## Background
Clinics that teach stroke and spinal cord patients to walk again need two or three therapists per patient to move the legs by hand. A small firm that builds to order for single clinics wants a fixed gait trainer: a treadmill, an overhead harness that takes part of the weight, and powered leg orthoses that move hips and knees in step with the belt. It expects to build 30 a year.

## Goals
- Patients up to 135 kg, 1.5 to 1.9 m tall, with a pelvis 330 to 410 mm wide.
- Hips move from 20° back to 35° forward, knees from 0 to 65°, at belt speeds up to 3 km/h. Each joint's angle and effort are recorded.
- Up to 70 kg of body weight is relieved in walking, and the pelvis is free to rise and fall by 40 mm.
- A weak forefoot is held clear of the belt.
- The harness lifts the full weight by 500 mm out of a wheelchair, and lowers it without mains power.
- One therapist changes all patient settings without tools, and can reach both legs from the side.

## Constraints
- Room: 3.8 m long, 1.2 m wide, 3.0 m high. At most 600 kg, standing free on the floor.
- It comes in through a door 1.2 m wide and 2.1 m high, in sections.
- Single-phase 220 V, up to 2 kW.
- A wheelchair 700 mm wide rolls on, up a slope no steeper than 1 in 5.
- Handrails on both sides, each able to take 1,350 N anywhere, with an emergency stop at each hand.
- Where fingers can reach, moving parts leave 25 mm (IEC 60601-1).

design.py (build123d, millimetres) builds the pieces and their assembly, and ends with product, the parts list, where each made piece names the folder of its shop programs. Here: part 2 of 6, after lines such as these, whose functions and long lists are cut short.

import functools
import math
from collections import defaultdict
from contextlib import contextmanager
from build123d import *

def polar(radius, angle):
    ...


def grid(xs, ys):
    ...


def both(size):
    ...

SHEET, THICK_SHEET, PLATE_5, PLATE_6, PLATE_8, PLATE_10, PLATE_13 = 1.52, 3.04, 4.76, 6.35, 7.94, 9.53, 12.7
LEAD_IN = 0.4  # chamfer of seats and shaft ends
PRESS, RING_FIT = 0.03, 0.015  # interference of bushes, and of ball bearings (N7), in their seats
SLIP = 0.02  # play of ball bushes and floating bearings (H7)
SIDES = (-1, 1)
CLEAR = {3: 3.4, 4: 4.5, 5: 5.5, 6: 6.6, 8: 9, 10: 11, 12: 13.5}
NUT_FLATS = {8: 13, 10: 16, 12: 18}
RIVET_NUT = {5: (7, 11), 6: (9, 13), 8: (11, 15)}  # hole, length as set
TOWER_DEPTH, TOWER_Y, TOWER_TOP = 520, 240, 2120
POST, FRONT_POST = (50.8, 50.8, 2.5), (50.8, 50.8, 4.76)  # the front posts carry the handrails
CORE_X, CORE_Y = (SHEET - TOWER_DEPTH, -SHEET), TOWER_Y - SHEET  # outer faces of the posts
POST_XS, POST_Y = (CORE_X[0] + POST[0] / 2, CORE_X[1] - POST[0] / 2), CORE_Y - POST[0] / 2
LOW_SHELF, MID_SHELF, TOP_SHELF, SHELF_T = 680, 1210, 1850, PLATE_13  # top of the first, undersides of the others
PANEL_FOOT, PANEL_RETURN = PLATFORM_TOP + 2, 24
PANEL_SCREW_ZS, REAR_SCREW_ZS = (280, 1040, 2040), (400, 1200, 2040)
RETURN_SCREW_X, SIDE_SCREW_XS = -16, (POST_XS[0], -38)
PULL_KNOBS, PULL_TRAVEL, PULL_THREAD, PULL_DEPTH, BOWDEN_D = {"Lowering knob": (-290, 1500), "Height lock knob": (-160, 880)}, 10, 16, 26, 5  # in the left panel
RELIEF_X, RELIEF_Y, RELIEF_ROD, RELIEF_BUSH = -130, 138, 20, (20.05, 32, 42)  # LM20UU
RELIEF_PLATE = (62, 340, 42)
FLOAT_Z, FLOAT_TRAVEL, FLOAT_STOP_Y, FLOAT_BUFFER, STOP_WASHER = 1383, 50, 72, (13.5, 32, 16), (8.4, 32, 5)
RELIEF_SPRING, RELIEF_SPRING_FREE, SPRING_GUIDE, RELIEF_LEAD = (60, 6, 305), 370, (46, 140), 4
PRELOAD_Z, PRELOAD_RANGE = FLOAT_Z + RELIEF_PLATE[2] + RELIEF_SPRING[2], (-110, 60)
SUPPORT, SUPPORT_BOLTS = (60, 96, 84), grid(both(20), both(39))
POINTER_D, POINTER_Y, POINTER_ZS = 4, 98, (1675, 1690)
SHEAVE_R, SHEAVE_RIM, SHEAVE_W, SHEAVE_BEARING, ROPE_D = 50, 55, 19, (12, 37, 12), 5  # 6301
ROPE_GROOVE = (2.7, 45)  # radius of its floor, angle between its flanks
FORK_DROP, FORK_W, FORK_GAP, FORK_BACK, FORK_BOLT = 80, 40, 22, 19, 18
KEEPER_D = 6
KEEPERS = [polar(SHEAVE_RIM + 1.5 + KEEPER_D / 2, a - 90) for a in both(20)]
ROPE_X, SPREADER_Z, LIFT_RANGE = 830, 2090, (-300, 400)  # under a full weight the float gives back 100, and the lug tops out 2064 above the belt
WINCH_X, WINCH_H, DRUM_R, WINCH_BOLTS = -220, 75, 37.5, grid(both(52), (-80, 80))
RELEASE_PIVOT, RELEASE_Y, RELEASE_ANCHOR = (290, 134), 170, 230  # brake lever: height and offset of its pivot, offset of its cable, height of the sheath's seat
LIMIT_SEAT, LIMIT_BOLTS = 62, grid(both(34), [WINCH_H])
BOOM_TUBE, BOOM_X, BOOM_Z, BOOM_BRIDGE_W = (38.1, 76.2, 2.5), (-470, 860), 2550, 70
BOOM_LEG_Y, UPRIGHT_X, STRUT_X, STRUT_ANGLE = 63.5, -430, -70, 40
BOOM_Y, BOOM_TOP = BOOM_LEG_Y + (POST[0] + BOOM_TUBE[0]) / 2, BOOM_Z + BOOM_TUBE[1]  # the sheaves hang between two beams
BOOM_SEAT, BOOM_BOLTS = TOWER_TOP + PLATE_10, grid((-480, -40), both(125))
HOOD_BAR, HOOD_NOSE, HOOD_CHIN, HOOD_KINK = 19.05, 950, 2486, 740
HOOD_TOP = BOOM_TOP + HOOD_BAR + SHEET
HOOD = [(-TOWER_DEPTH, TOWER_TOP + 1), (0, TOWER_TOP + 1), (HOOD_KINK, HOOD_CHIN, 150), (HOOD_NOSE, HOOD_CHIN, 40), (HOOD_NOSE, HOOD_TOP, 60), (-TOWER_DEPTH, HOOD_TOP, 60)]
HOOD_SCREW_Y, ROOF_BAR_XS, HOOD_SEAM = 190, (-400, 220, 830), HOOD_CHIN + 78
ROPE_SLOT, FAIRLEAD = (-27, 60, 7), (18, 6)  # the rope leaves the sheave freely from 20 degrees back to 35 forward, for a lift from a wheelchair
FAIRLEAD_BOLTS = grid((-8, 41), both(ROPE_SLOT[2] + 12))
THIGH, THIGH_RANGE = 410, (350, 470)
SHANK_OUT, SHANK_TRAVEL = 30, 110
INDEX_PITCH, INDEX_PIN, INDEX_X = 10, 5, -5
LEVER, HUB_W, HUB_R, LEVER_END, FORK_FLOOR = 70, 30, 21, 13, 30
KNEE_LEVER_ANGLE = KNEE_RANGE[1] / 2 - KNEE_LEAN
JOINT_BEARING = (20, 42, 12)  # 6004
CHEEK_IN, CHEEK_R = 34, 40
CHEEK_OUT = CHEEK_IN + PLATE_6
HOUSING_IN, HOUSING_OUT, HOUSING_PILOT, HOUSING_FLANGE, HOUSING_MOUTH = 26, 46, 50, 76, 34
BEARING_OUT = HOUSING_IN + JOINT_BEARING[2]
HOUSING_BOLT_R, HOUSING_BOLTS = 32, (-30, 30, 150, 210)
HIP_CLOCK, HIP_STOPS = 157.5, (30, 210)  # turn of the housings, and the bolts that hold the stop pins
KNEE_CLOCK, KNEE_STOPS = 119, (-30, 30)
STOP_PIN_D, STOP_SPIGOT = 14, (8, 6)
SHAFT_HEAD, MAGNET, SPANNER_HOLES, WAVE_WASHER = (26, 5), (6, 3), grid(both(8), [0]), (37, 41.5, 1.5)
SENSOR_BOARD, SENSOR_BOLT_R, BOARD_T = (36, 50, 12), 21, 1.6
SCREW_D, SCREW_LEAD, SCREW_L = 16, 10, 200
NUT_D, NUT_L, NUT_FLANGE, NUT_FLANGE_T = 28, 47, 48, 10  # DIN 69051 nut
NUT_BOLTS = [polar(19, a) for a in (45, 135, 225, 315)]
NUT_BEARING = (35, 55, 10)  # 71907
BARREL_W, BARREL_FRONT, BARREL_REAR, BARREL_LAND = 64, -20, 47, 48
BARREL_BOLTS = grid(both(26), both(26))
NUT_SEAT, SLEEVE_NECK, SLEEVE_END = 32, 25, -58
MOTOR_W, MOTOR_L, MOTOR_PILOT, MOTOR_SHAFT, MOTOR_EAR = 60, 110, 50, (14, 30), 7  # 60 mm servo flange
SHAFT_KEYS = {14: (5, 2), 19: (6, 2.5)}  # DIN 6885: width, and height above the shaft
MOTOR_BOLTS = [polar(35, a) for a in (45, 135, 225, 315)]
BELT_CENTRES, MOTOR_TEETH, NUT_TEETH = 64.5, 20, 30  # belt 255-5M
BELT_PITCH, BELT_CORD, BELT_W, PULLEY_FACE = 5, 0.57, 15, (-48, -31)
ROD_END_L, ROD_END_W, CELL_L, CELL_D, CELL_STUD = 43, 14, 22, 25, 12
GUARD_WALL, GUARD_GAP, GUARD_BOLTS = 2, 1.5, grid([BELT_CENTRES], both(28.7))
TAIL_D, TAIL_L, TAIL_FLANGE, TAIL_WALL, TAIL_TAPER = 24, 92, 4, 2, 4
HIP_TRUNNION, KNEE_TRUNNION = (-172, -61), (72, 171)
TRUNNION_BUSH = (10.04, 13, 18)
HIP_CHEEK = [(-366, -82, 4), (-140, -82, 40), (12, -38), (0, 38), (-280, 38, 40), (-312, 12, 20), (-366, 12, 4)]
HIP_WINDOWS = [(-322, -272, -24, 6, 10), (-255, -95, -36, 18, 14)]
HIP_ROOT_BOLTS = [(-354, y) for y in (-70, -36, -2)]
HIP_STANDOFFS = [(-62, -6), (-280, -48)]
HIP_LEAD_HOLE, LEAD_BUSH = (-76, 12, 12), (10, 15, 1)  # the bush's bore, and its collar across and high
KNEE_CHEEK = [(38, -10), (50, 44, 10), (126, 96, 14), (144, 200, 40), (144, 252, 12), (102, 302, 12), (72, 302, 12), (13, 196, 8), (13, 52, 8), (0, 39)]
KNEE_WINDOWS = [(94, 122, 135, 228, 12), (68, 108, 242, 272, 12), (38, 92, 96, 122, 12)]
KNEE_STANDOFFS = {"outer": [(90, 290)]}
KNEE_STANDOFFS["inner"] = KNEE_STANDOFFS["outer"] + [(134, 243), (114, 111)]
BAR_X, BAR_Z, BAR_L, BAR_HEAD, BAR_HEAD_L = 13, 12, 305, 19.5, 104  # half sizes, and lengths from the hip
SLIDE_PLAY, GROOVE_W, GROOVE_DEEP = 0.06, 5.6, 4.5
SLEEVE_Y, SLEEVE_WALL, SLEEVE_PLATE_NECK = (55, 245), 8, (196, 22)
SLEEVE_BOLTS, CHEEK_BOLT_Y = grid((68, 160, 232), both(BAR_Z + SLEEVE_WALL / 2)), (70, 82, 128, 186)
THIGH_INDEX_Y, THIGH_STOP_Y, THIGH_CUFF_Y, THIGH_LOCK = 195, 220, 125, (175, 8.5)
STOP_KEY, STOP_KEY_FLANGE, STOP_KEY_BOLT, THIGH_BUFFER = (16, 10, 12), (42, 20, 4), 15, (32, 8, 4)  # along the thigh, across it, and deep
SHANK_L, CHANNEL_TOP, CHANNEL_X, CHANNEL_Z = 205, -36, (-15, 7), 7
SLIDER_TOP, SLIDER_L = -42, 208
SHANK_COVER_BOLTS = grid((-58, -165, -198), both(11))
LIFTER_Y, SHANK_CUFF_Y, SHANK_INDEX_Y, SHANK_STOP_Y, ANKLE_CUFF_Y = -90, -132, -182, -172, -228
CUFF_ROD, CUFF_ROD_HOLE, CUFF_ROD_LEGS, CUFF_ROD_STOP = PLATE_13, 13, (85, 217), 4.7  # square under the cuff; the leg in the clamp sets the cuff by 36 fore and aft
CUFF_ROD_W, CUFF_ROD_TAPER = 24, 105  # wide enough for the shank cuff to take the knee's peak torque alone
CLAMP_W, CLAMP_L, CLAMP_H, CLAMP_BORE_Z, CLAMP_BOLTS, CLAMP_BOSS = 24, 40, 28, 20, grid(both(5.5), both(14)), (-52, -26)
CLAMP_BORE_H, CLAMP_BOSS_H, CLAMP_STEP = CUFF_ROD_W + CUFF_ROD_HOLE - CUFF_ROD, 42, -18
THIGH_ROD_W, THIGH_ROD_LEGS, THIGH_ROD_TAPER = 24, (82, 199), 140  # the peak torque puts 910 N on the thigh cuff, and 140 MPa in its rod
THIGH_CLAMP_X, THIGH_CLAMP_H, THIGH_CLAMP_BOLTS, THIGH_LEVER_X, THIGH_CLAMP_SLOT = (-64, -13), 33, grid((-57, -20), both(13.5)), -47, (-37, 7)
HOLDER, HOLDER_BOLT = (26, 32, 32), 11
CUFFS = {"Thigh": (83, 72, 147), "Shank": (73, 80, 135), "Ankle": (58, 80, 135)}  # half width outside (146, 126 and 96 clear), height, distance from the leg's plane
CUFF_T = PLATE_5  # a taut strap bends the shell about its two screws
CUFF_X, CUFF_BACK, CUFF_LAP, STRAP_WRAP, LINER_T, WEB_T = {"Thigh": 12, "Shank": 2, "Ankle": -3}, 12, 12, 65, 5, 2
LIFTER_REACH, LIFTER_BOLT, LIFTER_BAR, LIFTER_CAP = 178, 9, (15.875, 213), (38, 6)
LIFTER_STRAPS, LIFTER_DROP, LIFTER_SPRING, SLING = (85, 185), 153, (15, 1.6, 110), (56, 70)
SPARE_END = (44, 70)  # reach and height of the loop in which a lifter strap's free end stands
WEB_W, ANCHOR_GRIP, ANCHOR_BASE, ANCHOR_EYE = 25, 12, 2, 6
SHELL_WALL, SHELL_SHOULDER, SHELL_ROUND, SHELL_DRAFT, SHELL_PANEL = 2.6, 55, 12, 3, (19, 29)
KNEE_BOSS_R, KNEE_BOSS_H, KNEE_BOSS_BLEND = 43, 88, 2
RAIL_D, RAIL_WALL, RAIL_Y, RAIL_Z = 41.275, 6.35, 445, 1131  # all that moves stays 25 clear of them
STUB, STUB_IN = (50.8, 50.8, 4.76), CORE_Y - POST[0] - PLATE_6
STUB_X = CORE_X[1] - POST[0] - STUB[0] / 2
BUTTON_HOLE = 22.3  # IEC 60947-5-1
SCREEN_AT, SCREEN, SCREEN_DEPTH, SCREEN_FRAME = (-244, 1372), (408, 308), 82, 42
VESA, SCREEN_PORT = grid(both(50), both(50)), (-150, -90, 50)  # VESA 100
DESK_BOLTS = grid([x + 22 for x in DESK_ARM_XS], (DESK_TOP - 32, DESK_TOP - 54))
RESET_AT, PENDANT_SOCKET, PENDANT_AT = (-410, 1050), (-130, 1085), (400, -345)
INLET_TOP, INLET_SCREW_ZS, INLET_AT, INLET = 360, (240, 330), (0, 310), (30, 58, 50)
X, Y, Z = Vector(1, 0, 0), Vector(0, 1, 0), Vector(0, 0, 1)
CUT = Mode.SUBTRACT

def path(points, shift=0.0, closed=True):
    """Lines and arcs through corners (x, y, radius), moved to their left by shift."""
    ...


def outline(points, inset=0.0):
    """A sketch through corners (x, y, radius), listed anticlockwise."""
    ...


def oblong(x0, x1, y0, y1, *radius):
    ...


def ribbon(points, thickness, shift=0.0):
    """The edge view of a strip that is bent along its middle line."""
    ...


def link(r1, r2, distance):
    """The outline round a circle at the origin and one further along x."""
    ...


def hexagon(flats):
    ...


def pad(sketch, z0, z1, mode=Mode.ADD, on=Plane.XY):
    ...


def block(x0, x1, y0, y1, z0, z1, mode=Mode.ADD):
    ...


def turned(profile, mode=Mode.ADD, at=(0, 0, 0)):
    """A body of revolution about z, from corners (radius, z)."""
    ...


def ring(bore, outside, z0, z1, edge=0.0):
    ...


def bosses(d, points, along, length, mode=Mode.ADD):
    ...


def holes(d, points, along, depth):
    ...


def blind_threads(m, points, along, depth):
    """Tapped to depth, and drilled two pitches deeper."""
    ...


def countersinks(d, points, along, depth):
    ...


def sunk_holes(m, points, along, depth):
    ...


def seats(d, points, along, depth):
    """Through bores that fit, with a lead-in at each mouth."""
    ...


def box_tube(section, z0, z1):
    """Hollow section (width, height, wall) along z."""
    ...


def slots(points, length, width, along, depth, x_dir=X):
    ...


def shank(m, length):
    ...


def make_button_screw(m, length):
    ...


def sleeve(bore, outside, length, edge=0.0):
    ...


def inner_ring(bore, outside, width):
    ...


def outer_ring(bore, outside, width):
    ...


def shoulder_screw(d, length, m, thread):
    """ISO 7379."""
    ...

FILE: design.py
def side_panel():
    pad(oblong(-TOWER_DEPTH, -PANEL_RETURN - 1, PANEL_FOOT, TOWER_TOP, 1.5), 0, SHEET)
    pad(oblong(STUB_X - STUB[0] / 2 - 2, 0, RAIL_Z - STUB[1] / 2 - 2, RAIL_Z + STUB[1] / 2 + 2, 3), 0, SHEET, CUT)
    holes(CLEAR[5] + 0.5, grid(SIDE_SCREW_XS, PANEL_SCREW_ZS), Z, SHEET)


def make_left_panel():
    with BuildPart() as panel:
        side_panel()
        holes(PULL_THREAD + 0.2, PULL_KNOBS.values(), Z, SHEET)
    return panel.part


def make_right_panel():
    with BuildPart() as panel:
        side_panel()
        holes(CLEAR[4], [(SCREEN_AT[0] + x, SCREEN_AT[1] + z) for x, z in VESA], Z, SHEET)
        holes(SCREEN_PORT[2], [(SCREEN_AT[0] + SCREEN_PORT[0], SCREEN_AT[1] + SCREEN_PORT[1])], Z, SHEET)
        holes(CLEAR[6], DESK_BOLTS, Z, SHEET)
        holes(BUTTON_HOLE, [RESET_AT], Z, SHEET)
        holes(16.2, [PENDANT_SOCKET], Z, SHEET)
    return panel.part


def make_rear_panel():
    with BuildPart() as panel:
        pad(oblong(*both(CORE_Y - 0.5), INLET_TOP + 1, TOWER_TOP, 1.5), 0, SHEET)
        holes(CLEAR[5] + 0.5, grid(both(POST_Y), REAR_SCREW_ZS), Z, SHEET)
        slots(grid((-110, 0, 110), [z + 16 * k for z in (430, 1700) for k in range(6)]), 90, 5, Z, SHEET)  # vents
    return panel.part


def make_panel_screw():
    return make_button_screw(5, 12)


def knob_guide():
    """The panel's outer face is z = 0."""
    with BuildPart() as guide:
        turned([(0, -PULL_DEPTH), (6, -PULL_DEPTH), (6, -10), (PULL_THREAD / 2, -10), (PULL_THREAD / 2, 0), (0, 0)])
        pad(hexagon(19), 0, 5)
        holes(6.1, [(0, 0, 5)], -Z, PULL_DEPTH + 5)
        holes(9.2, [(0, 0, 0)], -Z, PULL_TRAVEL + 2)
    return guide.part


def pull_knob():
    with BuildPart() as knob:
        ring(0, 6, -PULL_DEPTH, 5)
        ring(0, 9, -PULL_TRAVEL - 2, -PULL_TRAVEL)
        turned([(0, 5), (7, 5), (7, 22), (19, 27), (19, 36, 4), (0, 36)])
    return knob.part


def make_lowering_knob():
    return pull_knob()


def make_height_lock_knob():
    return pull_knob()


def make_lowering_knob_guide():
    return knob_guide()


def make_height_lock_knob_guide():
    return knob_guide()


# ---------------------------------------------------------------- Weight relief and hoist

def shaft(d, length, *tapped_ends):
    with BuildPart() as rod:
        ring(0, d, 0, length, 1)
        for z in tapped_ends:
            holes(10, [(0, 0, z)], -Z if z else Z, 25)
    return rod.part


def make_relief_shaft():
    return shaft(RELIEF_ROD, TOP_SHELF - MID_SHELF + 5, 0)


def make_relief_ball_bush():
    return sleeve(*RELIEF_BUSH, 0.6)


def relief_plate():
    w, l, t = RELIEF_PLATE
    pad(oblong(*both(w / 2), *both(l / 2), 6), 0, t)
    seats(RELIEF_BUSH[1] + SLIP, grid([0], both(RELIEF_Y)), Z, t)  # the ball bushes are set with retaining compound


def make_float_plate():
    w, _, t = RELIEF_PLATE
    with BuildPart() as plate:
        relief_plate()
        holes(14, grid([0], both(FLOAT_STOP_Y)), Z, t)
        holes(CLEAR[8], grid(both(FORK_BOLT), [0]), Z, t)
        holes(POINTER_D + 0.1, [(w / 2, POINTER_Y, t / 2)], -X, 16)
    return plate.part


def make_preload_plate():
    w, _, t = RELIEF_PLATE
    with BuildPart() as plate:
        relief_plate()
        seats(NUT_D, [(0, 0)], Z, t)
        blind_threads(5, [(x, y, t) for x, y in NUT_BOLTS], -Z, 12)
        holes(POINTER_D + 0.1, [(w / 2, -POINTER_Y, t / 2)], -X, 16)
    return plate.part


def make_float_stop():
    shoulder = FLOAT_Z - MID_SHELF - SHELF_T
    top = shoulder + RELIEF_PLATE[2] + FLOAT_TRAVEL + FLOAT_BUFFER[2]
    with BuildPart() as rod:
        ring(0, 19.05, 0, shoulder)
        ring(0, 13, shoulder, top)
        blind_threads(10, [(0, 0)], Z, 20)
        blind_threads(8, [(0, 0, top)], -Z, 17)
    return rod.part


def make_float_buffer():
    return sleeve(*FLOAT_BUFFER)


def make_stop_washer():
    return sleeve(*STOP_WASHER)


def make_relief_spring():
    d, wire, length = RELIEF_SPRING
    return sleeve(d - 2 * wire, d, length)


def make_spring_guide():
    """It centres the spring on its shaft and keeps it from buckling."""
    (d, length), bore = SPRING_GUIDE, RELIEF_ROD / 2 + 0.25
    with BuildPart() as guide:
        turned([(bore, 0), (d / 2, 0), (d / 2, length - 12), (d / 2 - 4, length), (bore, length)])
    return guide.part


def make_support_lock_nut():
    with BuildPart() as nut:
        pad(hexagon(19), 0, 8)
        holes(12, [(0, 0)], Z, 8)
    return nut.part


def make_relief_nut():
    return ball_nut()


def make_relief_screw():
    """Its shoulder lies on z = 0, at the top shelf's upper face."""
    end = PRELOAD_Z + PRELOAD_RANGE[0] + RELIEF_PLATE[2] + NUT_FLANGE_T - NUT_L - TOP_SHELF - SHELF_T
    with BuildPart() as screw:
        ring(0, SCREW_D, end, 0)
        ring(0, 24, end - 6, end)  # stop collar
        ring(0, 12, 0, 34)
        ring(0, 10, 34, 50)
    return screw.part


def make_screw_support():
    w, l, h = SUPPORT
    with BuildPart() as housing:
        block(*both(w / 2), *both(l / 2), 0, 12)
        block(*both(w / 2), *both(w / 2), 0, h)
        holes(20.2, [(0, 0)], Z, 24)
        holes(MOTOR_PILOT, [(0, 0, 24)], Z, h)
        block(*both(w / 2), -16, 16, 28, h - 12, CUT)
        holes(CLEAR[6], SUPPORT_BOLTS, Z, 12)
        holes(5, [(x, y, h) for x, y in MOTOR_BOLTS], -Z, 10)
    return housing.part


def make_screw_support_bearing():
    return sleeve(12.02, 20, 24)


def make_coupling():
    with BuildPart() as part:
        ring(10, 30, 0, 17)
        ring(MOTOR_SHAFT[0], 30, 17, 35)
        shaft_key(MOTOR_SHAFT[0], 17, 35, CUT)
    return part.part


def make_preload_buffer():
    return sleeve(19, 28, TOP_SHELF - PRELOAD_Z - RELIEF_PLATE[2] - NUT_FLANGE_T - PRELOAD_RANGE[1])


def pointer_line(side):
    """From its plate to the slot: x forward, y in the plane of the crank."""
    plate = (PRELOAD_Z, FLOAT_Z)[side > 0] + RELIEF_PLATE[2] / 2
    crank = Vector(0, side * (RELIEF_Y - POINTER_Y), POINTER_ZS[side > 0] - plate)
    return [(RELIEF_X + RELIEF_PLATE[0] / 2 - 15, 0), (-16, 0, 8), (-16, crank.length, 8), (7, crank.length)], plate, crank


def pointer(side):
    with BuildPart() as wire:
        bent_rod(pointer_line(side)[0], POINTER_D)
    return wire.part


def make_preload_pointer():
    return pointer(-1)


def make_float_pointer():
    return pointer(1)


def sheave_fork(reach):
    """Its back lies on y = 0; the sheave's axis is along z. The cheeks stand 1.5 from the rim, so the rope can't pass."""
    outer, inner, tip = FORK_W / 2, FORK_GAP / 2, -FORK_DROP - reach
    side = [(0, outer, 2), (tip, outer, 2), (tip, inner, 2), (-FORK_BACK, inner, 10)]
    pad(outline(side + [(y, -z, r) for y, z, r in side[::-1]]), -30, 30, on=Plane.YZ)
    holes(8, grid(both(FORK_BOLT), [0]), -Y, FORK_DROP)
    holes(SHEAVE_BEARING[0] + 0.1, [(0, -FORK_DROP, -outer)], Z, FORK_W)


def make_sheave_fork():
    with BuildPart() as fork:
        sheave_fork(16)
    return fork.part


def make_float_fork():
    """The rope passes under its sheave, where two pins keep a slack rope in the groove."""
    with BuildPart() as fork:
        sheave_fork(SHEAVE_RIM + 10)
        holes(KEEPER_D - 0.02, [(x, y - FORK_DROP, -FORK_W / 2) for x, y in KEEPERS], Z, FORK_W)
    return fork.part


def make_rope_keeper():
    return sleeve(0, KEEPER_D, FORK_W, 0.5)


def make_sheave():
    seat, half, rim, floor, flare = (SHEAVE_BEARING[1] - RING_FIT) / 2, SHEAVE_W / 2, SHEAVE_RIM, ROPE_GROOVE[0], math.radians(ROPE_GROOVE[1] / 2)
    apex = SHEAVE_R - ROPE_D / 2 + floor - floor / math.sin(flare)
    mouth = (rim - apex) * math.tan(flare)
    with BuildPart() as wheel:
        turned([(seat - 2, -half), (rim, -half), (rim, -mouth), (apex, 0, floor), (rim, mouth), (rim, half),
                (seat + LEAD_IN, half), (seat, half - LEAD_IN), (seat, -SHEAVE_BEARING[2] / 2), (seat - 2, -SHEAVE_BEARING[2] / 2)])
    return wheel.part


def make_sheave_bearing_inner():
    return inner_ring(*SHEAVE_BEARING)


def make_sheave_bearing_outer():
    return outer_ring(*SHEAVE_BEARING)


def make_sheave_spacer():
    return sleeve(SHEAVE_BEARING[0] + 0.2, 18, (FORK_GAP - SHEAVE_BEARING[2]) / 2 - 0.05)


def make_sheave_axle():
    return shoulder_screw(11.98, FORK_W, 10, 16)


def make_winch_frame():
    """Its foot lies on y = 0; the drum's axis is along z."""
    with BuildPart() as winch:
        for z0, z1 in ((-95, -48), (48, 95)):
            block(-65, 65, 0, 8, z0, z1)
        pad(oblong(-40, 40, 0, WINCH_H + 35, 6), 48, LIMIT_SEAT)
        pad(oblong(-40, 40, 0, WINCH_H + 70, 6), -125, -48)  # bevel gear
        bosses(76, [(0, WINCH_H + 70, -88)], Y, 170)  # motor and brakes
        height, offset = RELEASE_PIVOT
        for s in SIDES:
            block(s * 6.1, s * 11, height - 8, height + 8, -offset - 7, -120)
        bosses(5, [(-11, height, -offset)], X, 22)
        block(-8, 8, RELEASE_ANCHOR - 3, RELEASE_ANCHOR + 3, -RELEASE_Y - 8, -120)
        holes(BOWDEN_D + 0.5, [(0, RELEASE_ANCHOR - 3, -RELEASE_Y)], Y, 6)
        holes(5, [(x, y, LIMIT_SEAT) for x, y in LIMIT_BOLTS], -Z, 14)
        bosses(10, [(-34, 14, -48)], Z, 96)
        holes(20.1, [(0, WINCH_H, -70)], Z, 132)
        holes(CLEAR[8], [(x, 0, z) for x, z in WINCH_BOLTS], Y, 8)
    return winch.part


def make_winch_drum():
    with BuildPart() as drum:
        turned([(0, -68), (10, -68), (10, -47), (54, -47), (54, -42), (DRUM_R, -42), (DRUM_R, 42), (54, 42), (54, 47), (10, 47), (10, LIMIT_SEAT), (0, LIMIT_SEAT)])
        block(-5, 5, -2, 2, LIMIT_SEAT, LIMIT_SEAT + 10)  # tang that turns the limit switch
    return drum.part


def make_brake_lever():
    """Its pivot lies along z; the cable pulls along -y."""
    reach = RELEASE_Y - RELEASE_PIVOT[1]
    with BuildPart() as lever:
        pad(link(6, 4, reach + 3), -6, 6)
        holes(5.1, [(0, 0, -6)], Z, 12)
    return lever.part


def make_hoist_limit_switch():
    with BuildPart() as switch:
        pad(oblong(-27, 27, WINCH_H - 30, WINCH_H + 30, 5), 0, 55)
        pad(oblong(-40, 40, WINCH_H - 10, WINCH_H + 10, 4), 0, 3)
        holes(CLEAR[5], LIMIT_BOLTS, Z, 3)
        holes(21, [(0, WINCH_H)], Z, 12)
    return switch.part


# ---------------------------------------------------------------- Boom

def make_boom_plate():
    with BuildPart() as plate:
        pad(oblong(-500, -20, -150, 150, 10), 0, PLATE_10)
        pad(oblong(RELIEF_X - SHEAVE_R - 20, RELIEF_X + SHEAVE_R + 15, -24, 24, 10), 0, PLATE_10, CUT)
        pad(oblong(-385, -305, -110, 110, 20), 0, PLATE_10, CUT)
        holes(CLEAR[12], BOOM_BOLTS, Z, PLATE_10)
        holes(8, [(WINCH_X + x, y) for x, y in WINCH_BOLTS], Z, PLATE_10)
    return plate.part


def make_boom_beam():
    with BuildPart() as tube:
        box_tube(BOOM_TUBE, *BOOM_X)
    return tube.part


def make_boom_bridge():
    with BuildPart() as plate:
        pad(oblong(*both(BOOM_BRIDGE_W / 2), *both(BOOM_Y + 10), 4), 0, PLATE_13)
        sunk_holes(8, [(x, 0, PLATE_13) for x in both(FORK_BOLT)], -Z, PLATE_13)
    return plate.part


def make_boom_upright():
    with BuildPart() as tube:
        box_tube(POST, BOOM_SEAT, BOOM_TOP - 12)
    return tube.part


def make_boom_strut():
    length = round((BOOM_Z + BOOM_TUBE[1] / 2 + 8 - BOOM_SEAT) / math.sin(math.radians(STRUT_ANGLE)))
    with BuildPart() as tube:
        box_tube(POST, -POST[0], length)
        split(bisect_by=Plane((0, 0, 0), z_dir=(0, *polar(1, STRUT_ANGLE))))
    return tube.part


def hood_bars():
    """Where each bar meets the hood's skin, and the skin's outward direction there."""
    slope = (Vector(*HOOD[2][:2]) - Vector(*HOOD[1][:2])).normalized()
    roof = [(Vector(x, HOOD_TOP), Y) for x in ROOF_BAR_XS] + [(Vector(-TOWER_DEPTH, TOWER_TOP + 45), -X)]
    soffit = [(Vector(*HOOD[1][:2]) + slope * 90, slope.cross(Z)), (Vector(*HOOD[2][:2]) - slope * 60, slope.cross(Z)), (Vector(HOOD_NOSE, HOOD_SEAM - 18), X)]
    return roof, soffit


def make_hood_bar():
    half = HOOD_BAR / 2
    with BuildPart() as bar:
        block(-half, half, -half, half, *both(CORE_Y))
        holes(5, [(-half, 0, z) for z in both(HOOD_SCREW_Y)], X, HOOD_BAR)
        for s in SIDES:
            blind_threads(5, [(0, 0, s * CORE_Y)], Z * -s, 12)
    return bar.part


def make_hood_side():
    with BuildPart() as panel:
        pad(outline(HOOD), 0, SHEET)
        holes(CLEAR[5] + 0.5, [point - out * (SHEET + HOOD_BAR / 2) for point, out in sum(hood_bars(), [])], Z, SHEET)
    return panel.part


def hood_band(points, bars):
    pad(ribbon(points, SHEET, SHEET / 2), *both(CORE_Y - 0.3))
    for point, out in bars:
        holes(CLEAR[5] + 0.5, [point + Z * z + out for z in both(HOOD_SCREW_Y)], -out, SHEET + 2)


def make_hood_roof():
    with BuildPart() as band:
        hood_band([(HOOD_NOSE, HOOD_SEAM + 1), *HOOD[4:], HOOD[0]], hood_bars()[0])
    return band.part


def rope_slot(beyond):
    rear, front, half = ROPE_SLOT
    return oblong(rear - beyond, front + beyond, *both(half + beyond), 6 + beyond)


def make_hood_soffit():
    with BuildPart() as band:
        hood_band([*HOOD[1:4], (HOOD_NOSE, HOOD_SEAM)], hood_bars()[1])
        pad(rope_slot(4), 0, SHEET, CUT, Plane((ROPE_X, HOOD_CHIN, 0), x_dir=X, z_dir=Y))
        holes(RIVET_NUT[5][0], [(ROPE_X + x, HOOD_CHIN, z) for x, z in FAIRLEAD_BOLTS], Y, SHEET)
    return band.part


def make_fairlead():
    """Its round lip keeps a rope that is pulled sideways off the hood's cut edge, and within 4 degrees of the sheave's plane."""
    rim, t = FAIRLEAD
    with BuildPart() as part:
        pad(rope_slot(rim), -t, 0)
        pad(rope_slot(0), -t, 0, CUT)
        fillet([edge for face in part.faces().filter_by(Plane.XY) for edge in face.inner_wires()[0].edges()], 2.5)
        holes(CLEAR[5], FAIRLEAD_BOLTS, -Z, t)
    return part.part


def make_relief_motor_stator():
    return servo_stator(MOTOR_W, MOTOR_L + 35, MOTOR_PILOT, MOTOR_SHAFT[0], MOTOR_BOLTS, CLEAR[5], MOTOR_EAR)


def make_relief_motor_rotor():
    return servo_rotor(MOTOR_W, MOTOR_L + 35, MOTOR_SHAFT)


# ---------------------------------------------------------------- Actuator

def pulley_radius(teeth):
    return teeth * BELT_PITCH / (2 * math.pi) - BELT_CORD


def pulley_rim(teeth, bore, z0, z1):
    r = pulley_radius(teeth)
    ring(bore, 2 * r, z0, z1)
    with Locations((0, 0, (z0 + z1) / 2)), PolarLocations(r, teeth):
        Box(4, 2.8, z1 - z0, mode=CUT)
    for z in (z0 - 1, z1):
        ring(bore, 2 * r + 5, z, z + 1)


def toothed_belt(teeth_1, teeth_2, centres, width):
    r1, r2 = pulley_radius(teeth_1), pulley_radius(teeth_2)
    with BuildPart() as belt:
        pad(link(r1 + 2 * BELT_CORD, r2 + 2 * BELT_CORD, centres), *both(width / 2))
        pad(link(r1, r2, centres), *both(width / 2), CUT)
    return belt.part


def servo_stator(width, length, pilot, shaft, bolts, hole, ear):
    """The flange lies on z = 0, the body above it."""
    half = width / 2
    with BuildPart() as motor:
        pad(oblong(-half, half, -half, half, 4), 0, length - 22)
        holes(2.6 * hole, [(x, y, ear) for x, y in bolts], Z, length)
        ring(0, width - 6, length - 22, length, 2)  # encoder cap
        ring(0, pilot - 0.02, -3, 0)
        holes(hole, bolts, Z, ear)
        holes(shaft + 0.1, [(0, 0, -3)], Z, length - 25)
        holes(half + 1, [(0, 0, 14.9)], Z, length - 54.8)
    return motor.part


def shaft_key(d, z0, z1, mode=Mode.ADD):
    """On the shaft's -x side; a keyway is a little larger."""
    (width, height), play = SHAFT_KEYS[d], 0.02 * (mode == CUT)
    block(-d / 2 - height - 10 * play, 0, *both(width / 2 + play), z0, z1, mode)


def servo_rotor(width, length, shaft):
    with BuildPart() as rotor:
        ring(0, shaft[0], -shaft[1], length - 30, 0.5)
        ring(0, width / 2, 15, length - 40)
        shaft_key(shaft[0], 2 - shaft[1], -10)
    return rotor.part


def make_joint_motor_stator():
    return servo_stator(MOTOR_W, MOTOR_L, MOTOR_PILOT, MOTOR_SHAFT[0], MOTOR_BOLTS, CLEAR[5], MOTOR_EAR)


def make_joint_motor_rotor():
    return servo_rotor(MOTOR_W, MOTOR_L, MOTOR_SHAFT)


def make_actuator_barrel():
    half, seat, width = BARREL_W / 2, NUT_BEARING[1] - RING_FIT, NUT_BEARING[2]
    with BuildPart() as barrel:
        pad(oblong(-half, half, -half, half, 5), BARREL_FRONT, BARREL_REAR)
        holes(BARREL_LAND - 4, [(0, 0, BARREL_FRONT)], Z, BARREL_REAR - BARREL_FRONT)
        for z, along, depth in ((BARREL_FRONT, Z, width), (BARREL_REAR, -Z, BARREL_REAR + BARREL_FRONT + width)):
            holes(seat, [(0, 0, z)], along, depth)
            countersinks(seat + 2 * LEAD_IN, [(0, 0, z)], along, LEAD_IN)
        blind_threads(5, [(x, y, BARREL_FRONT) for x, y in BARREL_BOLTS], Z, 10)
        blind_threads(4, [(x, y, BARREL_REAR) for x, y in BARREL_BOLTS[::3]], -Z, 8)
        for s in SIDES:
            holes(8, [(0, s * half, 0)], Y * -s, 14)
    return barrel.part


def make_motor_plate():
    half = BARREL_W / 2
    with BuildPart() as plate:
        pad(oblong(-half, BELT_CENTRES + MOTOR_W / 2, -half, half, 5), 0, PLATE_8)
        holes(BARREL_LAND, [(0, 0)], Z, PLATE_8)
        holes(MOTOR_PILOT + 1, [(BELT_CENTRES, 0)], Z, PLATE_8)  # the play tightens the belt
        holes(CLEAR[5], BARREL_BOLTS, Z, PLATE_8)
        holes(5, [(BELT_CENTRES + x, y) for x, y in MOTOR_BOLTS], Z, PLATE_8)
        holes(3, GUARD_BOLTS, Z, PLATE_8)
    return plate.part


def make_nut_sleeve():
    journal, neck, e, thread_end = NUT_BEARING[0] / 2, SLEEVE_NECK / 2, LEAD_IN, PULLEY_FACE[0]
    with BuildPart() as part:
        turned([(8.5, SLEEVE_END), (neck - 1, SLEEVE_END), (neck, SLEEVE_END + 1), (neck, thread_end), (neck - 0.01, thread_end), (neck - 0.01, BARREL_FRONT + 1), (journal - e, BARREL_FRONT + 1), (journal, BARREL_FRONT + 1 + e),
                (journal, -BARREL_FRONT), (journal + 3, -BARREL_FRONT), (journal + 3, 1 - BARREL_FRONT), (NUT_FLANGE / 2, 1 - BARREL_FRONT), (NUT_FLANGE / 2, NUT_SEAT),
                (NUT_D / 2 + e, NUT_SEAT), (NUT_D / 2, NUT_SEAT - e), (NUT_D / 2, NUT_SEAT - NUT_L + NUT_FLANGE_T - 1), (8.5, NUT_SEAT - NUT_L + NUT_FLANGE_T - 1)])
        blind_threads(5, [(x, y, NUT_SEAT) for x, y in NUT_BOLTS], -Z, 7.3)
    return part.part


def ball_nut():
    """The flange stands on z = 0, the body hangs below it."""
    with BuildPart() as nut:
        ring(SCREW_D + 0.1, NUT_D - 0.03, NUT_FLANGE_T - NUT_L, 0)
        ring(SCREW_D + 0.1, NUT_FLANGE, 0, NUT_FLANGE_T)
        holes(CLEAR[5], NUT_BOLTS, Z, NUT_FLANGE_T)
    return nut.part


def make_ball_nut():
    return ball_nut()


def make_ball_screw():
    with BuildPart() as screw:
        ring(0, SCREW_D, 0, SCREW_L, 0.8)
        blind_threads(10, [(0, 0, 0)], Z, CELL_STUD + 3)
    return screw.part


def make_nut_bearing_inner():
    return inner_ring(*NUT_BEARING)


def make_nut_bearing_outer():
    return outer_ring(*NUT_BEARING)


def make_bearing_spacer():
    return sleeve(NUT_BEARING[0] + 0.2, NUT_BEARING[0] + 6, -2 * (BARREL_FRONT + NUT_BEARING[2]))


def make_nut_pulley():
    with BuildPart() as pulley:
        pulley_rim(NUT_TEETH, SLEEVE_NECK, *PULLEY_FACE)
        ring(SLEEVE_NECK, NUT_BEARING[0] + 6, PULLEY_FACE[1], BARREL_FRONT)
        holes(5, [(0, 0, sum(PULLEY_FACE) / 2)], -X, 30)
    return pulley.part


def make_motor_pulley():
    with BuildPart() as pulley:
        pulley_rim(MOTOR_TEETH, MOTOR_SHAFT[0], *PULLEY_FACE)
        holes(5, [(0, 0, sum(PULLEY_FACE) / 2)], X, 20)
        shaft_key(MOTOR_SHAFT[0], PULLEY_FACE[0] - 1, PULLEY_FACE[1] + 1, CUT)
    return pulley.part


def make_actuator_belt():
    return toothed_belt(NUT_TEETH, MOTOR_TEETH, BELT_CENTRES, BELT_W)


def make_sleeve_lock_nut():
    with BuildPart() as nut:  # KM5
        ring(SLEEVE_NECK, 38, 0, 7, 1)
        with Locations((0, 0, 3.5)), PolarLocations(19, 4):
            Box(4, 5, 7, mode=CUT)
    return nut.part


def make_belt_guard():
    foot = BARREL_FRONT - PLATE_8
    large, small = (pulley_radius(teeth) + 2.5 for teeth in (NUT_TEETH, MOTOR_TEETH))
    with BuildPart() as guard:
        pad(oblong(BELT_CENTRES - 7, BELT_CENTRES + 7, *both(BARREL_W / 2), 3), foot - GUARD_WALL, foot)
        for room, mode in ((GUARD_GAP + GUARD_WALL, Mode.ADD), (GUARD_GAP, CUT)):
            pad(link(large + room, small + room, BELT_CENTRES), BARREL_FRONT - MOTOR_SHAFT[1] - room, foot, mode)
            bosses(38 + 2 * room, [(0, 0, foot)], -Z, foot - SLEEVE_END + room, mode)
        holes(SCREW_D + 2 * GUARD_GAP, [(0, 0, foot)], -Z, 50)
        holes(11, [(x, y, foot) for x, y in BARREL_BOLTS[2:]], -Z, 3.5)  # over the motor plate's screws
        holes(CLEAR[3], [(x, y, foot) for x, y in GUARD_BOLTS], -Z, GUARD_WALL)
    return guard.part

def make_tail_cover():
    """Its floor stays clear of the screw when the joint runs into its stop; its end tapers to pass under the thigh shell."""
    half, outer, inner, shoulder, floor = BARREL_W / 2, TAIL_D / 2, TAIL_D / 2 - TAIL_WALL, TAIL_L - TAIL_TAPER, TAIL_L - TAIL_WALL
    with BuildPart() as cover:
        pad(oblong(-half, half, -half, half, 5), 0, TAIL_FLANGE)
        turned([(0, 0), (outer, 0), (outer, shoulder), (inner, TAIL_L), (0, TAIL_L)])
        turned([(0, 0), (inner, 0), (inner, shoulder), (inner - TAIL_WALL / 2, floor), (0, floor)], CUT)
        holes(CLEAR[4], BARREL_BOLTS[::3], Z, TAIL_FLANGE)
    return cover.part


def make_load_cell():
    with BuildPart() as cell:
        ring(0, CELL_D, 0, CELL_L, 1.5)
        ring(0, 10, -CELL_STUD, CELL_L + CELL_STUD, 1)
    return cell.part


def make_rod_end():
    with BuildPart() as eye:  # a plain bush, so that the pin keeps the screw from turning
        bosses(28, [(0, -ROD_END_W / 2, 0)], Y, ROD_END_W)
        turned([(0, 10), (5, 10), (6.5, 28), (8.5, 30), (8.5, ROD_END_L), (0, ROD_END_L)])
        holes(10.03, [(0, -ROD_END_W / 2, 0)], Y, ROD_END_W)
        holes(10, [(0, 0, ROD_END_L)], -Z, CELL_STUD + 3)
    return eye.part


def make_trunnion_screw():
    return shoulder_screw(10, 10, 8, 9)


def make_lever_pin():
    return shoulder_screw(9.98, HUB_W, 8, 12)


def flanged_bush(bore, outside, collar, length, collar_t):
    with BuildPart() as bush:
        ring(bore, outside, 0, length)
        ring(bore, collar, -collar_t, 0)
    return bush.part


def make_trunnion_bush():
    bore, seat, collar = TRUNNION_BUSH
    return flanged_bush(bore, seat + PRESS, collar, 6, 1.8)


# ---------------------------------------------------------------- Joint

def housing_bolts(clock, angles=HOUSING_BOLTS):
    return [polar(HOUSING_BOLT_R, clock + a) for a in angles]


def bearing_housing(bore, floor):
    seat, pilot, rim, e = bore / 2, HOUSING_PILOT / 2 - 0.02, HOUSING_FLANGE / 2, LEAD_IN
    turned([(seat + e, HOUSING_IN), (pilot - e, HOUSING_IN), (pilot, HOUSING_IN + e), (pilot, CHEEK_OUT), (rim, CHEEK_OUT), (rim, HOUSING_OUT - e), (rim - e, HOUSING_OUT),
            (HOUSING_MOUTH / 2, HOUSING_OUT), (HOUSING_MOUTH / 2, floor), (seat, floor), (seat, HOUSING_IN + e)])
    holes(CLEAR[5], [(x, y, CHEEK_OUT) for x, y in housing_bolts(0)], Z, HOUSING_OUT - CHEEK_OUT)


def make_bearing_housing():
    with BuildPart() as housing:
        bearing_housing(JOINT_BEARING[1] - RING_FIT, BEARING_OUT)
        blind_threads(3, [(*polar(SENSOR_BOLT_R, a), HOUSING_OUT) for a in range(0, 360, 90)], -Z, 5.3)
    return housing.part


def make_floating_housing():
    """Its bearing slides against a wave washer, which takes up the scatter of the cheeks."""
    with BuildPart() as housing:
        bearing_housing(JOINT_BEARING[1] + SLIP, BEARING_OUT + WAVE_WASHER[2])
    return housing.part


def make_wave_washer():
    return sleeve(*WAVE_WASHER)


def make_joint_shaft():
    r, head, top, e = JOINT_BEARING[0] / 2 - 0.005, SHAFT_HEAD[0] / 2, BEARING_OUT + SHAFT_HEAD[1], LEAD_IN
    shoulder, end = 3 - BEARING_OUT, -BEARING_OUT - 18
    with BuildPart() as shaft:
        turned([(0, end), (4.8, end), (6, end + 1.2), (6, shoulder), (r - e, shoulder), (r, shoulder + e), (r, BEARING_OUT), (head, BEARING_OUT), (head, top - e), (head - e, top), (0, top)])
        holes(MAGNET[0] + 0.1, [(0, 0, top)], -Z, MAGNET[1])
        holes(4.1, [(x, y, top) for x, y in SPANNER_HOLES], -Z, 4)  # a pin spanner holds the shaft against its nut
    return shaft.part


def make_flange_nut():
    with BuildPart() as nut:  # DIN 6926; it clamps bearings, spacers and hub
        turned([(0, 0), (13, 0), (13, 1.8), (8, 4.4), (8, 16), (0, 16)])
        pad(hexagon(NUT_FLATS[12]), 0, 11.6)
        holes(12, [(0, 0)], Z, 16)
    return nut.part


def make_joint_spacer():
    return sleeve(JOINT_BEARING[0] + 0.2, 26.5, HOUSING_IN - HUB_W / 2)


def make_joint_bearing_inner():
    return inner_ring(*JOINT_BEARING)


def make_joint_bearing_outer():
    return outer_ring(*JOINT_BEARING)


def make_encoder_magnet():
    return sleeve(0, *MAGNET)


def make_stop_pin():
    """It ties the cheeks together, and stops the link with 5.8 kN at the drive's peak torque."""
    end = CHEEK_IN + STOP_SPIGOT[1]
    with BuildPart() as pin:
        ring(0, STOP_PIN_D, *both(CHEEK_IN), LEAD_IN)
        ring(0, STOP_SPIGOT[0] - 0.03, *both(end), LEAD_IN)
        for s in SIDES:
            blind_threads(5, [(0, 0, s * end)], Z * -s, 8)
    return pin.part


def make_encoder_board():
    w, l, r = SENSOR_BOARD
    with BuildPart() as board:
        pad(oblong(*both(w / 2), *both(l / 2), r), 0, BOARD_T)
        holes(3.2, grid([0], both(SENSOR_BOLT_R)), Z, BOARD_T)
    return board.part


def make_encoder_bridge():
    height, inner = KNEE_BOSS_H - SHELL_WALL - HOUSING_OUT - BOARD_T, SENSOR_BOLT_R - 4
    with BuildPart() as bridge:
        bosses(8, grid([0], both(SENSOR_BOLT_R)), Z, 14)
        pad(outline([(-inner - 2, 8), (inner + 2, 8), (inner + 2, 14), (inner - 1, 14), (5, height), (-5, height), (1 - inner, 14), (-inner - 2, 14)]), -3, 3, on=Plane.YZ)
        ring(0, 11, 8, height)
        holes(CLEAR[3], grid([0], both(SENSOR_BOLT_R)), Z, 14)
        holes(2.8, [(0, 0, height)], -Z, 16)
    return bridge.part


def make_tapping_screw():
    with BuildPart() as screw:
        turned([(0, -16), (0.35, -16), (1.75, -13.2), (1.75, 0), (3.3, 0), (3.3, 1.7), (2.25, 2.9), (0, 2.9)])
        for w, l in ((0.4, 1.8), (1.8, 0.4)):
            block(-w, w, -l, l, 1.2, 2.9, CUT)
    return screw.part


# ---------------------------------------------------------------- Links

def cheek(shape, windows, clock, stop_angles, trunnion, standoffs):
    pad(outline(shape), 0, PLATE_6)
    ring(0, 2 * CHEEK_R, 0, PLATE_6)
    for window in windows:
        pad(oblong(*window), 0, PLATE_6, CUT)
    holes(HOUSING_PILOT, [(0, 0)], Z, PLATE_6)
    holes(TRUNNION_BUSH[1], [trunnion], Z, PLATE_6)
    holes(STOP_SPIGOT[0], housing_bolts(clock, stop_angles), Z, PLATE_6)
    holes(5, housing_bolts(clock, set(HOUSING_BOLTS) - set(stop_angles)), Z, PLATE_6)
    holes(4, standoffs, Z, PLATE_6)


def make_hip_cheek():
    with BuildPart() as plate:
        cheek(HIP_CHEEK, HIP_WINDOWS, HIP_CLOCK, HIP_STOPS, HIP_TRUNNION, HIP_STANDOFFS)
        holes(CLEAR[8], HIP_ROOT_BOLTS, Z, PLATE_6)
        holes(HIP_LEAD_HOLE[2], [HIP_LEAD_HOLE[:2]], Z, PLATE_6)
    return plate.part


def make_lead_bush():
    """The hip's load cell lead moves at each stride; these round lips keep it off the cheek's edges. The collar lies on z = 0."""
    (bore, collar, t), seat = LEAD_BUSH, (HIP_LEAD_HOLE[2] + 0.1) / 2
    end, lip = -PLATE_6 - t / 2, 0.8 * t
    with BuildPart() as bush:
        turned([(bore / 2, end, lip), (seat, end), (seat, 0), (collar / 2, 0), (collar / 2, t), (bore / 2, t, lip)])
    return bush.part


def make_knee_cheek():
    with BuildPart() as plate:
        cheek(KNEE_CHEEK, KNEE_WINDOWS, KNEE_CLOCK, KNEE_STOPS, KNEE_TRUNNION, KNEE_STANDOFFS["inner"])
        holes(CLEAR[5], grid([BAR_X + PLATE_10 / 2], CHEEK_BOLT_Y), Z, PLATE_6)
    return plate.part


def stop_groove(x, along, y0, y1):
    """A groove in which the tip of an M5 screw runs from y0 to y1."""
    face = Plane((x, 0, 0), x_dir=Y, z_dir=along)
    pad(oblong(y0 - 2.5, y1 + 2.5, *both(GROOVE_W / 2), 2.2), 0, GROOVE_DEEP, CUT, face)


def key_groove():
    """Its ends on the thigh bar; the buffer lies in the lower one."""
    return THIGH_STOP_Y - THIGH_RANGE[1] - STOP_KEY[0] / 2 - THIGH_BUFFER[0], THIGH_STOP_Y - THIGH_RANGE[0] + STOP_KEY[0] / 2


def make_thigh_bar():
    x, z = BAR_X - SLIDE_PLAY, BAR_Z - SLIDE_PLAY
    with BuildPart() as bar:
        side = [(x, -BAR_L, 2), (x, -BAR_HEAD_L + 2, 10), (BAR_HEAD, -BAR_HEAD_L + 20, 10), (BAR_HEAD, BAR_HEAD, BAR_HEAD)]
        pad(outline(side + [(-a, b, r) for a, b, r in side[::-1]]), *both(HUB_W / 2))
        for s in SIDES:
            block(*both(BAR_HEAD), -BAR_L, -BAR_HEAD_L, s * z, s * HUB_W, CUT)
        pad(oblong(-LEVER - 28, -LEVER + 30, *both(ROD_END_W / 2 + 0.2), 6), *both(BAR_HEAD), CUT, Plane.YZ)  # window for the rod end
        seats(JOINT_BEARING[0], [(0, 0, -HUB_W / 2)], Z, HUB_W)
        seats(10, [(0, -LEVER, -HUB_W / 2)], Z, HUB_W)
        holes(INDEX_PIN + 0.1, [(INDEX_X, THIGH_INDEX_Y - length, -z) for length in range(THIGH_RANGE[0], THIGH_RANGE[1] + 1, INDEX_PITCH)], Z, 2 * z)
        pad(oblong(*key_groove(), *both(STOP_KEY[1] / 2 + 0.2), 3), -x, GROOVE_DEEP - x, CUT, Plane.YZ)
    return bar.part


def make_stop_key():
    """Its tongue bears in the sleeve's window, so that its screws take no shear when the lower leg is dropped on it."""
    (length, width, reach), (long, wide, t) = STOP_KEY, STOP_KEY_FLANGE
    with BuildPart() as key:
        pad(oblong(*both(long / 2), *both(wide / 2), 4), -t, 0)
        pad(oblong(*both(length / 2), *both(width / 2), 3.5), 0, reach)
        holes(CLEAR[5], grid(both(STOP_KEY_BOLT), [0]), -Z, t)
    return key.part


def make_thigh_buffer():
    length, width, t = THIGH_BUFFER
    with BuildPart() as buffer:
        pad(oblong(0, length, *both(width / 2), 2), 0, t)
    return buffer.part


def clamp_bolts(x, y, z, bolts=CLAMP_BOLTS):
    return [(x + dx, y + dy, z) for dx, dy in bolts]


def make_thigh_sleeve():
    """The lug on its back carries the thigh cuff's clamp."""
    back, side, lug = -BAR_X - SLEEVE_WALL, BAR_Z + SLEEVE_WALL, THIGH_CLAMP_X[0]
    (bottom, top), (low, high) = SLEEVE_Y, (THIGH_CUFF_Y + y for y in both(CLAMP_L / 2))
    with BuildPart() as part:
        pad(outline([(BAR_X, bottom), (BAR_X, top), (back, top), (back, high, 10), (lug, high, 3), (lug, low, 3), (back, low, 10), (back, bottom)]), -side, side)
        block(-BAR_X, BAR_X, *SLEEVE_Y, -BAR_Z, BAR_Z, CUT)
        pad(Pos(THIGH_STOP_Y, 0) * oblong(*both(STOP_KEY[0] / 2 + 0.05), *both(STOP_KEY[1] / 2 + 0.05), 3.5), back, -BAR_X, CUT, Plane.YZ)
        blind_threads(4, [(BAR_X, y, z) for y, z in SLEEVE_BOLTS], -X, 8)
        holes(5, [(back, THIGH_STOP_Y + y, 0) for y in both(STOP_KEY_BOLT)], X, SLEEVE_WALL)
        holes(6, [(back, *THIGH_LOCK)], X, SLEEVE_WALL)
        holes(10, [(INDEX_X, THIGH_INDEX_Y, -side)], Z, 2 * side)  # tapped in both walls, for either leg
        for s in SIDES:
            blind_threads(6, clamp_bolts(0, THIGH_CUFF_Y, s * side, THIGH_CLAMP_BOLTS), Z * -s, 14)
    return part.part


def make_sleeve_plate():
    shoulder, neck = SLEEVE_PLATE_NECK
    side = [(SLEEVE_Y[0], -CHEEK_IN, 1), (shoulder, -CHEEK_IN, 1), (shoulder, -neck, 10), (SLEEVE_Y[1], -neck, 1)]
    with BuildPart() as plate:
        pad(outline(side + [(y, -z, r) for y, z, r in side[::-1]]), BAR_X, BAR_X + PLATE_10, on=Plane.YZ)
        sunk_holes(4, [(BAR_X + PLATE_10, y, z) for y, z in SLEEVE_BOLTS], -X, PLATE_10)
        for s in SIDES:
            blind_threads(5, [(BAR_X + PLATE_10 / 2, y, s * CHEEK_IN) for y in CHEEK_BOLT_Y], Z * -s, 11.5)
    return plate.part


def make_shank_bar():
    half, middle, lever = HUB_W / 2, sum(CHANNEL_X) / 2, Rot(0, 0, KNEE_LEVER_ANGLE)
    with BuildPart() as bar:
        block(-half, half, -SHANK_L, 0, -half, half)
        pad(lever * link(HUB_R, LEVER_END, LEVER), -half, half)
        fillet([e for e in bar.edges().filter_by(Axis.Z) if abs(abs(e.center().X) - half) < 1e-3 and -HUB_R < e.center().Y < 0], 10)
        block(FORK_FLOOR, LEVER + HUB_R, -HUB_R, LEVER, *both(ROD_END_W / 2 + 0.2), CUT)  # fork for the rod end
        pad(outline([(-SHANK_L, -CHANNEL_Z), (CHANNEL_TOP, -CHANNEL_Z, 6), (CHANNEL_TOP, CHANNEL_Z, 6), (-SHANK_L, CHANNEL_Z)]), *CHANNEL_X, CUT, Plane.YZ)
        seats(JOINT_BEARING[0], [(0, 0, -half)], Z, HUB_W)
        seats(10, [(*polar(LEVER, KNEE_LEVER_ANGLE), -half)], Z, HUB_W)
        holes(10, [(middle, SHANK_INDEX_Y, -half)], Z, HUB_W)
        holes(5, clamp_bolts(middle, SHANK_CUFF_Y, -half) + [(middle, LIFTER_Y + y, -half) for y in both(LIFTER_BOLT)], Z, HUB_W)
        holes(5, [(half, SHANK_STOP_Y, 0)], -X, half - CHANNEL_X[1])
        blind_threads(4, [(-half, y, z) for y, z in SHANK_COVER_BOLTS], X, 8.5)
    return bar.part


def make_shank_cover():
    with BuildPart() as cover:
        pad(oblong(-SHANK_L, CHANNEL_TOP - 8, *both(HUB_W / 2), 2), CHANNEL_X[0] - THICK_SHEET, CHANNEL_X[0], on=Plane.YZ)
        holes(CLEAR[4], [(CHANNEL_X[0], y, z) for y, z in SHANK_COVER_BOLTS], -X, THICK_SHEET)
    return cover.part


def make_shank_slider():
    front, z, middle = CHANNEL_X[1] - SLIDE_PLAY, CHANNEL_Z - SLIDE_PLAY, sum(CHANNEL_X) / 2
    with BuildPart() as slider:
        pad(oblong(CHANNEL_X[0] + SLIDE_PLAY, front, SLIDER_TOP - SLIDER_L, SLIDER_TOP, 2), -z, z)
        holes(INDEX_PIN + 0.1, [(middle, SHANK_INDEX_Y + out, -z) for out in range(0, SHANK_TRAVEL + 1, INDEX_PITCH)], Z, 2 * z)
        holes(5, clamp_bolts(middle, ANKLE_CUFF_Y, -z), Z, 2 * z)
        stop_groove(front, -X, SHANK_STOP_Y, SHANK_STOP_Y + SHANK_TRAVEL)
    return slider.part


def make_index_plunger_body():
    with BuildPart() as body:
        pad(hexagon(13), 0, 6)
        ring(0, 10, 0.3 - SLEEVE_WALL, 0)
        holes(INDEX_PIN + 0.05, [(0, 0, -SLEEVE_WALL)], Z, SLEEVE_WALL + 6)
        holes(7.2, [(0, 0, -4)], Z, 8)
    return body.part


def make_index_plunger_knob():
    with BuildPart() as knob:
        ring(0, INDEX_PIN, -SLEEVE_WALL - 5.5, 7, 0.3)
        ring(0, 7, -4, -2)
        turned([(0, 6), (6, 6), (6, 14), (10.5, 18), (10.5, 23), (7, 26), (0, 26)])
    return knob.part


# ---------------------------------------------------------------- Cuffs and foot lifters

def square_hole():
    return oblong(*both(CUFF_ROD_HOLE / 2), *both(CUFF_ROD_HOLE / 2))


def make_cuff_clamp():
    """The rod slides in the boss behind the link; its stop screw runs between the two feet."""
    (rear, front), tip, half = CLAMP_BOSS, CLAMP_W / 2, CLAMP_L / 2
    side = [(rear, -13, 3), (front, -13, 10), (-tip, -half, 6), (tip, -half, 3), (tip, -7.5, 1), (front, -7.5, 6)]
    with BuildPart() as clamp:
        pad(outline(side + [(x, -y, r) for x, y, r in side[::-1]]), 0, CLAMP_BOSS_H)
        block(CLAMP_STEP, tip, -half, half, CLAMP_H, CLAMP_BOSS_H, CUT)
        holes(CLEAR[5], clamp_bolts(0, 0, 0), Z, CLAMP_H)
        holes(6, [(sum(CLAMP_BOSS) / 2, 0, CLAMP_BOSS_H)], -Z, CLAMP_BOSS_H - CLAMP_BORE_Z)
        pad(Pos(0, CLAMP_BORE_Z) * oblong(*both(CUFF_ROD_HOLE / 2), *both(CLAMP_BORE_H / 2)), rear, 0, CUT, Plane.YZ)
    return clamp.part


def make_thigh_clamp():
    """A bridge over the rod, which lies on the sleeve's lug; the rod's stop screw runs in the slot."""
    (rear, front), (slot_end, slot_w) = THIGH_CLAMP_X, THIGH_CLAMP_SLOT
    with BuildPart() as clamp:
        pad(oblong(rear, front, *both(CLAMP_L / 2), 3), 0, THIGH_CLAMP_H)
        block(rear, front, *both(CUFF_ROD_HOLE / 2), 0, THIGH_ROD_W + CUFF_ROD_HOLE - CUFF_ROD, CUT)
        pad(oblong(slot_end, front + slot_w, *both(slot_w / 2), slot_w / 2), 0, THIGH_CLAMP_H, CUT)
        holes(CLEAR[6], THIGH_CLAMP_BOLTS, Z, THIGH_CLAMP_H)
        holes(6, [(THIGH_LEVER_X, 0)], Z, THIGH_CLAMP_H)
    return clamp.part


def make_clamping_lever():
    with BuildPart() as lever:  # the stud's tip lies on z = 0
        turned([*shank(6, 0), (3, 16), (5, 16), (5, 20), (7, 20), (6, 36), (0, 36)])
        for x, z, w, h in ((0, 30, 4.3, 3.5), (14, 33, 3.8, 3), (30, 40, 4.5, 3), (45, 43, 4.8, 2.8)):
            with BuildSketch(Plane((x, 0, z), x_dir=Y, z_dir=X)):
                Ellipse(w, h)
        loft(ruled=True)
    return lever.part


def bent_rod(points, d, wall=None):
    route = Wire(path(points, closed=False))
    across = Plane(route @ 0, z_dir=route % 0)
    sweep(Face(Wire.make_circle(d / 2, across), [Wire.make_circle(d / 2 - wall, across)] if wall else []), route)


def cuff_rod_stops(legs, width):
    """Where the two stop screws stand on the rod, and the way they point."""
    along, across = (leg - CUFF_ROD_STOP for leg in legs)
    return ((along, CUFF_ROD / 2 - width, 0), -Y), ((-CUFF_ROD / 2, across, 0), -X)


def cuff_rod_outline(legs, width, taper):
    """Square under the cuff's holder, and wider toward the corner, as the moment grows."""
    (along, across), h = legs, CUFF_ROD / 2
    heel = h - width
    return outline([(heel - 2, heel, 26), (along, heel, 1), (along, h, 1), (h, h, 8), (h, across, 1), (-h, across, 1), (-h, taper, 100)])


def make_cuff_rod():
    with BuildPart() as rod:
        pad(cuff_rod_outline(CUFF_ROD_LEGS, CUFF_ROD_W, CUFF_ROD_TAPER), *both(CUFF_ROD / 2))
        for point, out in cuff_rod_stops(CUFF_ROD_LEGS, CUFF_ROD_W):
            blind_threads(4, [point], -out, CUFF_ROD)  # the one in the square end goes through
    return rod.part


def make_thigh_rod():
    with BuildPart() as rod:
        pad(cuff_rod_outline(THIGH_ROD_LEGS, THIGH_ROD_W, THIGH_ROD_TAPER), *both(CUFF_ROD / 2))
        for point, out in cuff_rod_stops(THIGH_ROD_LEGS, THIGH_ROD_W):
            blind_threads(3, [point], -out, 7.5)
    return rod.part


def make_cuff_holder():
    x, y, z = (size / 2 for size in HOLDER)
    with BuildPart() as holder:
        pad(oblong(-y, y, -z, z, 5), -x, x, on=Plane.YZ)
        pad(square_hole(), -y, y, CUT, Plane.XZ)
        holes(6, [(-x, 0, 0)], X, x)
        blind_threads(4, [(x, 0, h) for h in both(HOLDER_BOLT)], -X, 10)
    return holder.part


def cuff_line(size):
    """The outside of the cuff's shell, round the leg's middle."""
    half = CUFFS[size][0]
    return [(CUFF_LAP, half), (-half, half, half - CUFF_BACK), (-half, -half, half - CUFF_BACK), (CUFF_LAP, -half)]


def cuff_layer(size, t, depth, hole):
    half, height, _ = CUFFS[size]
    with BuildPart() as layer:
        pad(ribbon(cuff_line(size), t, depth + t / 2), *both(height / 2))
        holes(hole, [(-half, 0, z) for z in both(HOLDER_BOLT)], X, depth + t)
    return layer.part


def cuff_strap(size):
    """It runs round the front of the leg, and each end laps the shell by 75 to 110."""
    half, height, _ = CUFFS[size]
    r = half - CUFF_BACK
    reach = r * math.tan(math.radians(STRAP_WRAP / 2))
    dx, dy = polar(reach + 2, STRAP_WRAP)
    side = [(-CUFF_BACK - reach - dx, dy - half), (-CUFF_BACK - reach, -half, r), (half, -half, r)]
    with BuildPart() as strap:
        pad(ribbon(side + [(p[0], -p[1], *p[2:]) for p in side[::-1]], WEB_T, -WEB_T / 2), *both(height / 2))
    return strap.part


def make_thigh_cuff():
    return cuff_layer("Thigh", CUFF_T, 0, CLEAR[4])


def make_thigh_liner():
    return cuff_layer("Thigh", LINER_T, CUFF_T, 10)


def make_thigh_strap():
    return cuff_strap("Thigh")


def make_shank_cuff():
    return cuff_layer("Shank", CUFF_T, 0, CLEAR[4])


def make_shank_liner():
    return cuff_layer("Shank", LINER_T, CUFF_T, 10)


def make_shank_strap():
    return cuff_strap("Shank")


def make_ankle_cuff():
    return cuff_layer("Ankle", CUFF_T, 0, CLEAR[4])


def make_ankle_liner():
    return cuff_layer("Ankle", LINER_T, CUFF_T, 10)


def make_ankle_strap():
    return cuff_strap("Ankle")


def make_lifter_arm():
    middle = sum(CHANNEL_X) / 2
    with BuildPart() as arm:
        side = [(-40, -9, 4), (-24, -9, 4), (-16, -16, 4), (10, -16, 4), (24, -9, 8), (LIFTER_REACH + 12, -9, 6)]
        pad(outline(side + [(x, -y, r) for x, y, r in side[::-1]]), 0, PLATE_13)
        holes(CLEAR[5], grid([middle], both(LIFTER_BOLT)), Z, PLATE_13)
        holes(CLEAR[6], [(LIFTER_REACH, 0)], Z, PLATE_13)
    return arm.part


def make_lifter_bar():
    with BuildPart() as bar:
        ring(0, LIFTER_BAR[0], 0, LIFTER_BAR[1])
        blind_threads(6, [(0, 0, 0)], Z, 14)
        blind_threads(6, [(0, 0, LIFTER_BAR[1])], -Z, 14)
    return bar.part


def make_lifter_cap():
    r, t = LIFTER_CAP[0] / 2, LIFTER_CAP[1]
    with BuildPart() as cap:
        turned([(CLEAR[6] / 2, 0), (r, 0, 2), (r, t, 3), (CLEAR[6] / 2, t)])
    return cap.part


def hung_over(radius, spread, drop):
    """The middle line of a strap that lies over a bar at the origin, with its ends spread to each side at a drop below."""
    lean = math.atan2(spread, drop) - math.asin(radius / math.hypot(spread, drop))
    corner = radius * math.tan(math.pi / 4 - lean / 2)
    return [(corner, radius, radius), (-corner, radius, radius)]


def make_lifter_strap():
    """Its free end leaves the buckle at the front; a pull on it sets the lift."""
    spread, slack, (reach, height) = WEB_T / 2 + 0.1, 1, SPARE_END
    drop = LIFTER_DROP - slack - WEB_T / 2
    spare = [(reach / 2, 1.7 * height - drop), (reach, height - drop, 80), (reach, -drop, 34), (spread, -drop, 3)]
    with BuildPart() as strap:
        pad(Pos(0, -slack) * ribbon([*spare, *hung_over((LIFTER_BAR[0] + WEB_T) / 2 + slack + 0.05, spread, drop), (-spread, -drop)], WEB_T), *both(WEB_W / 2))
    return strap.part
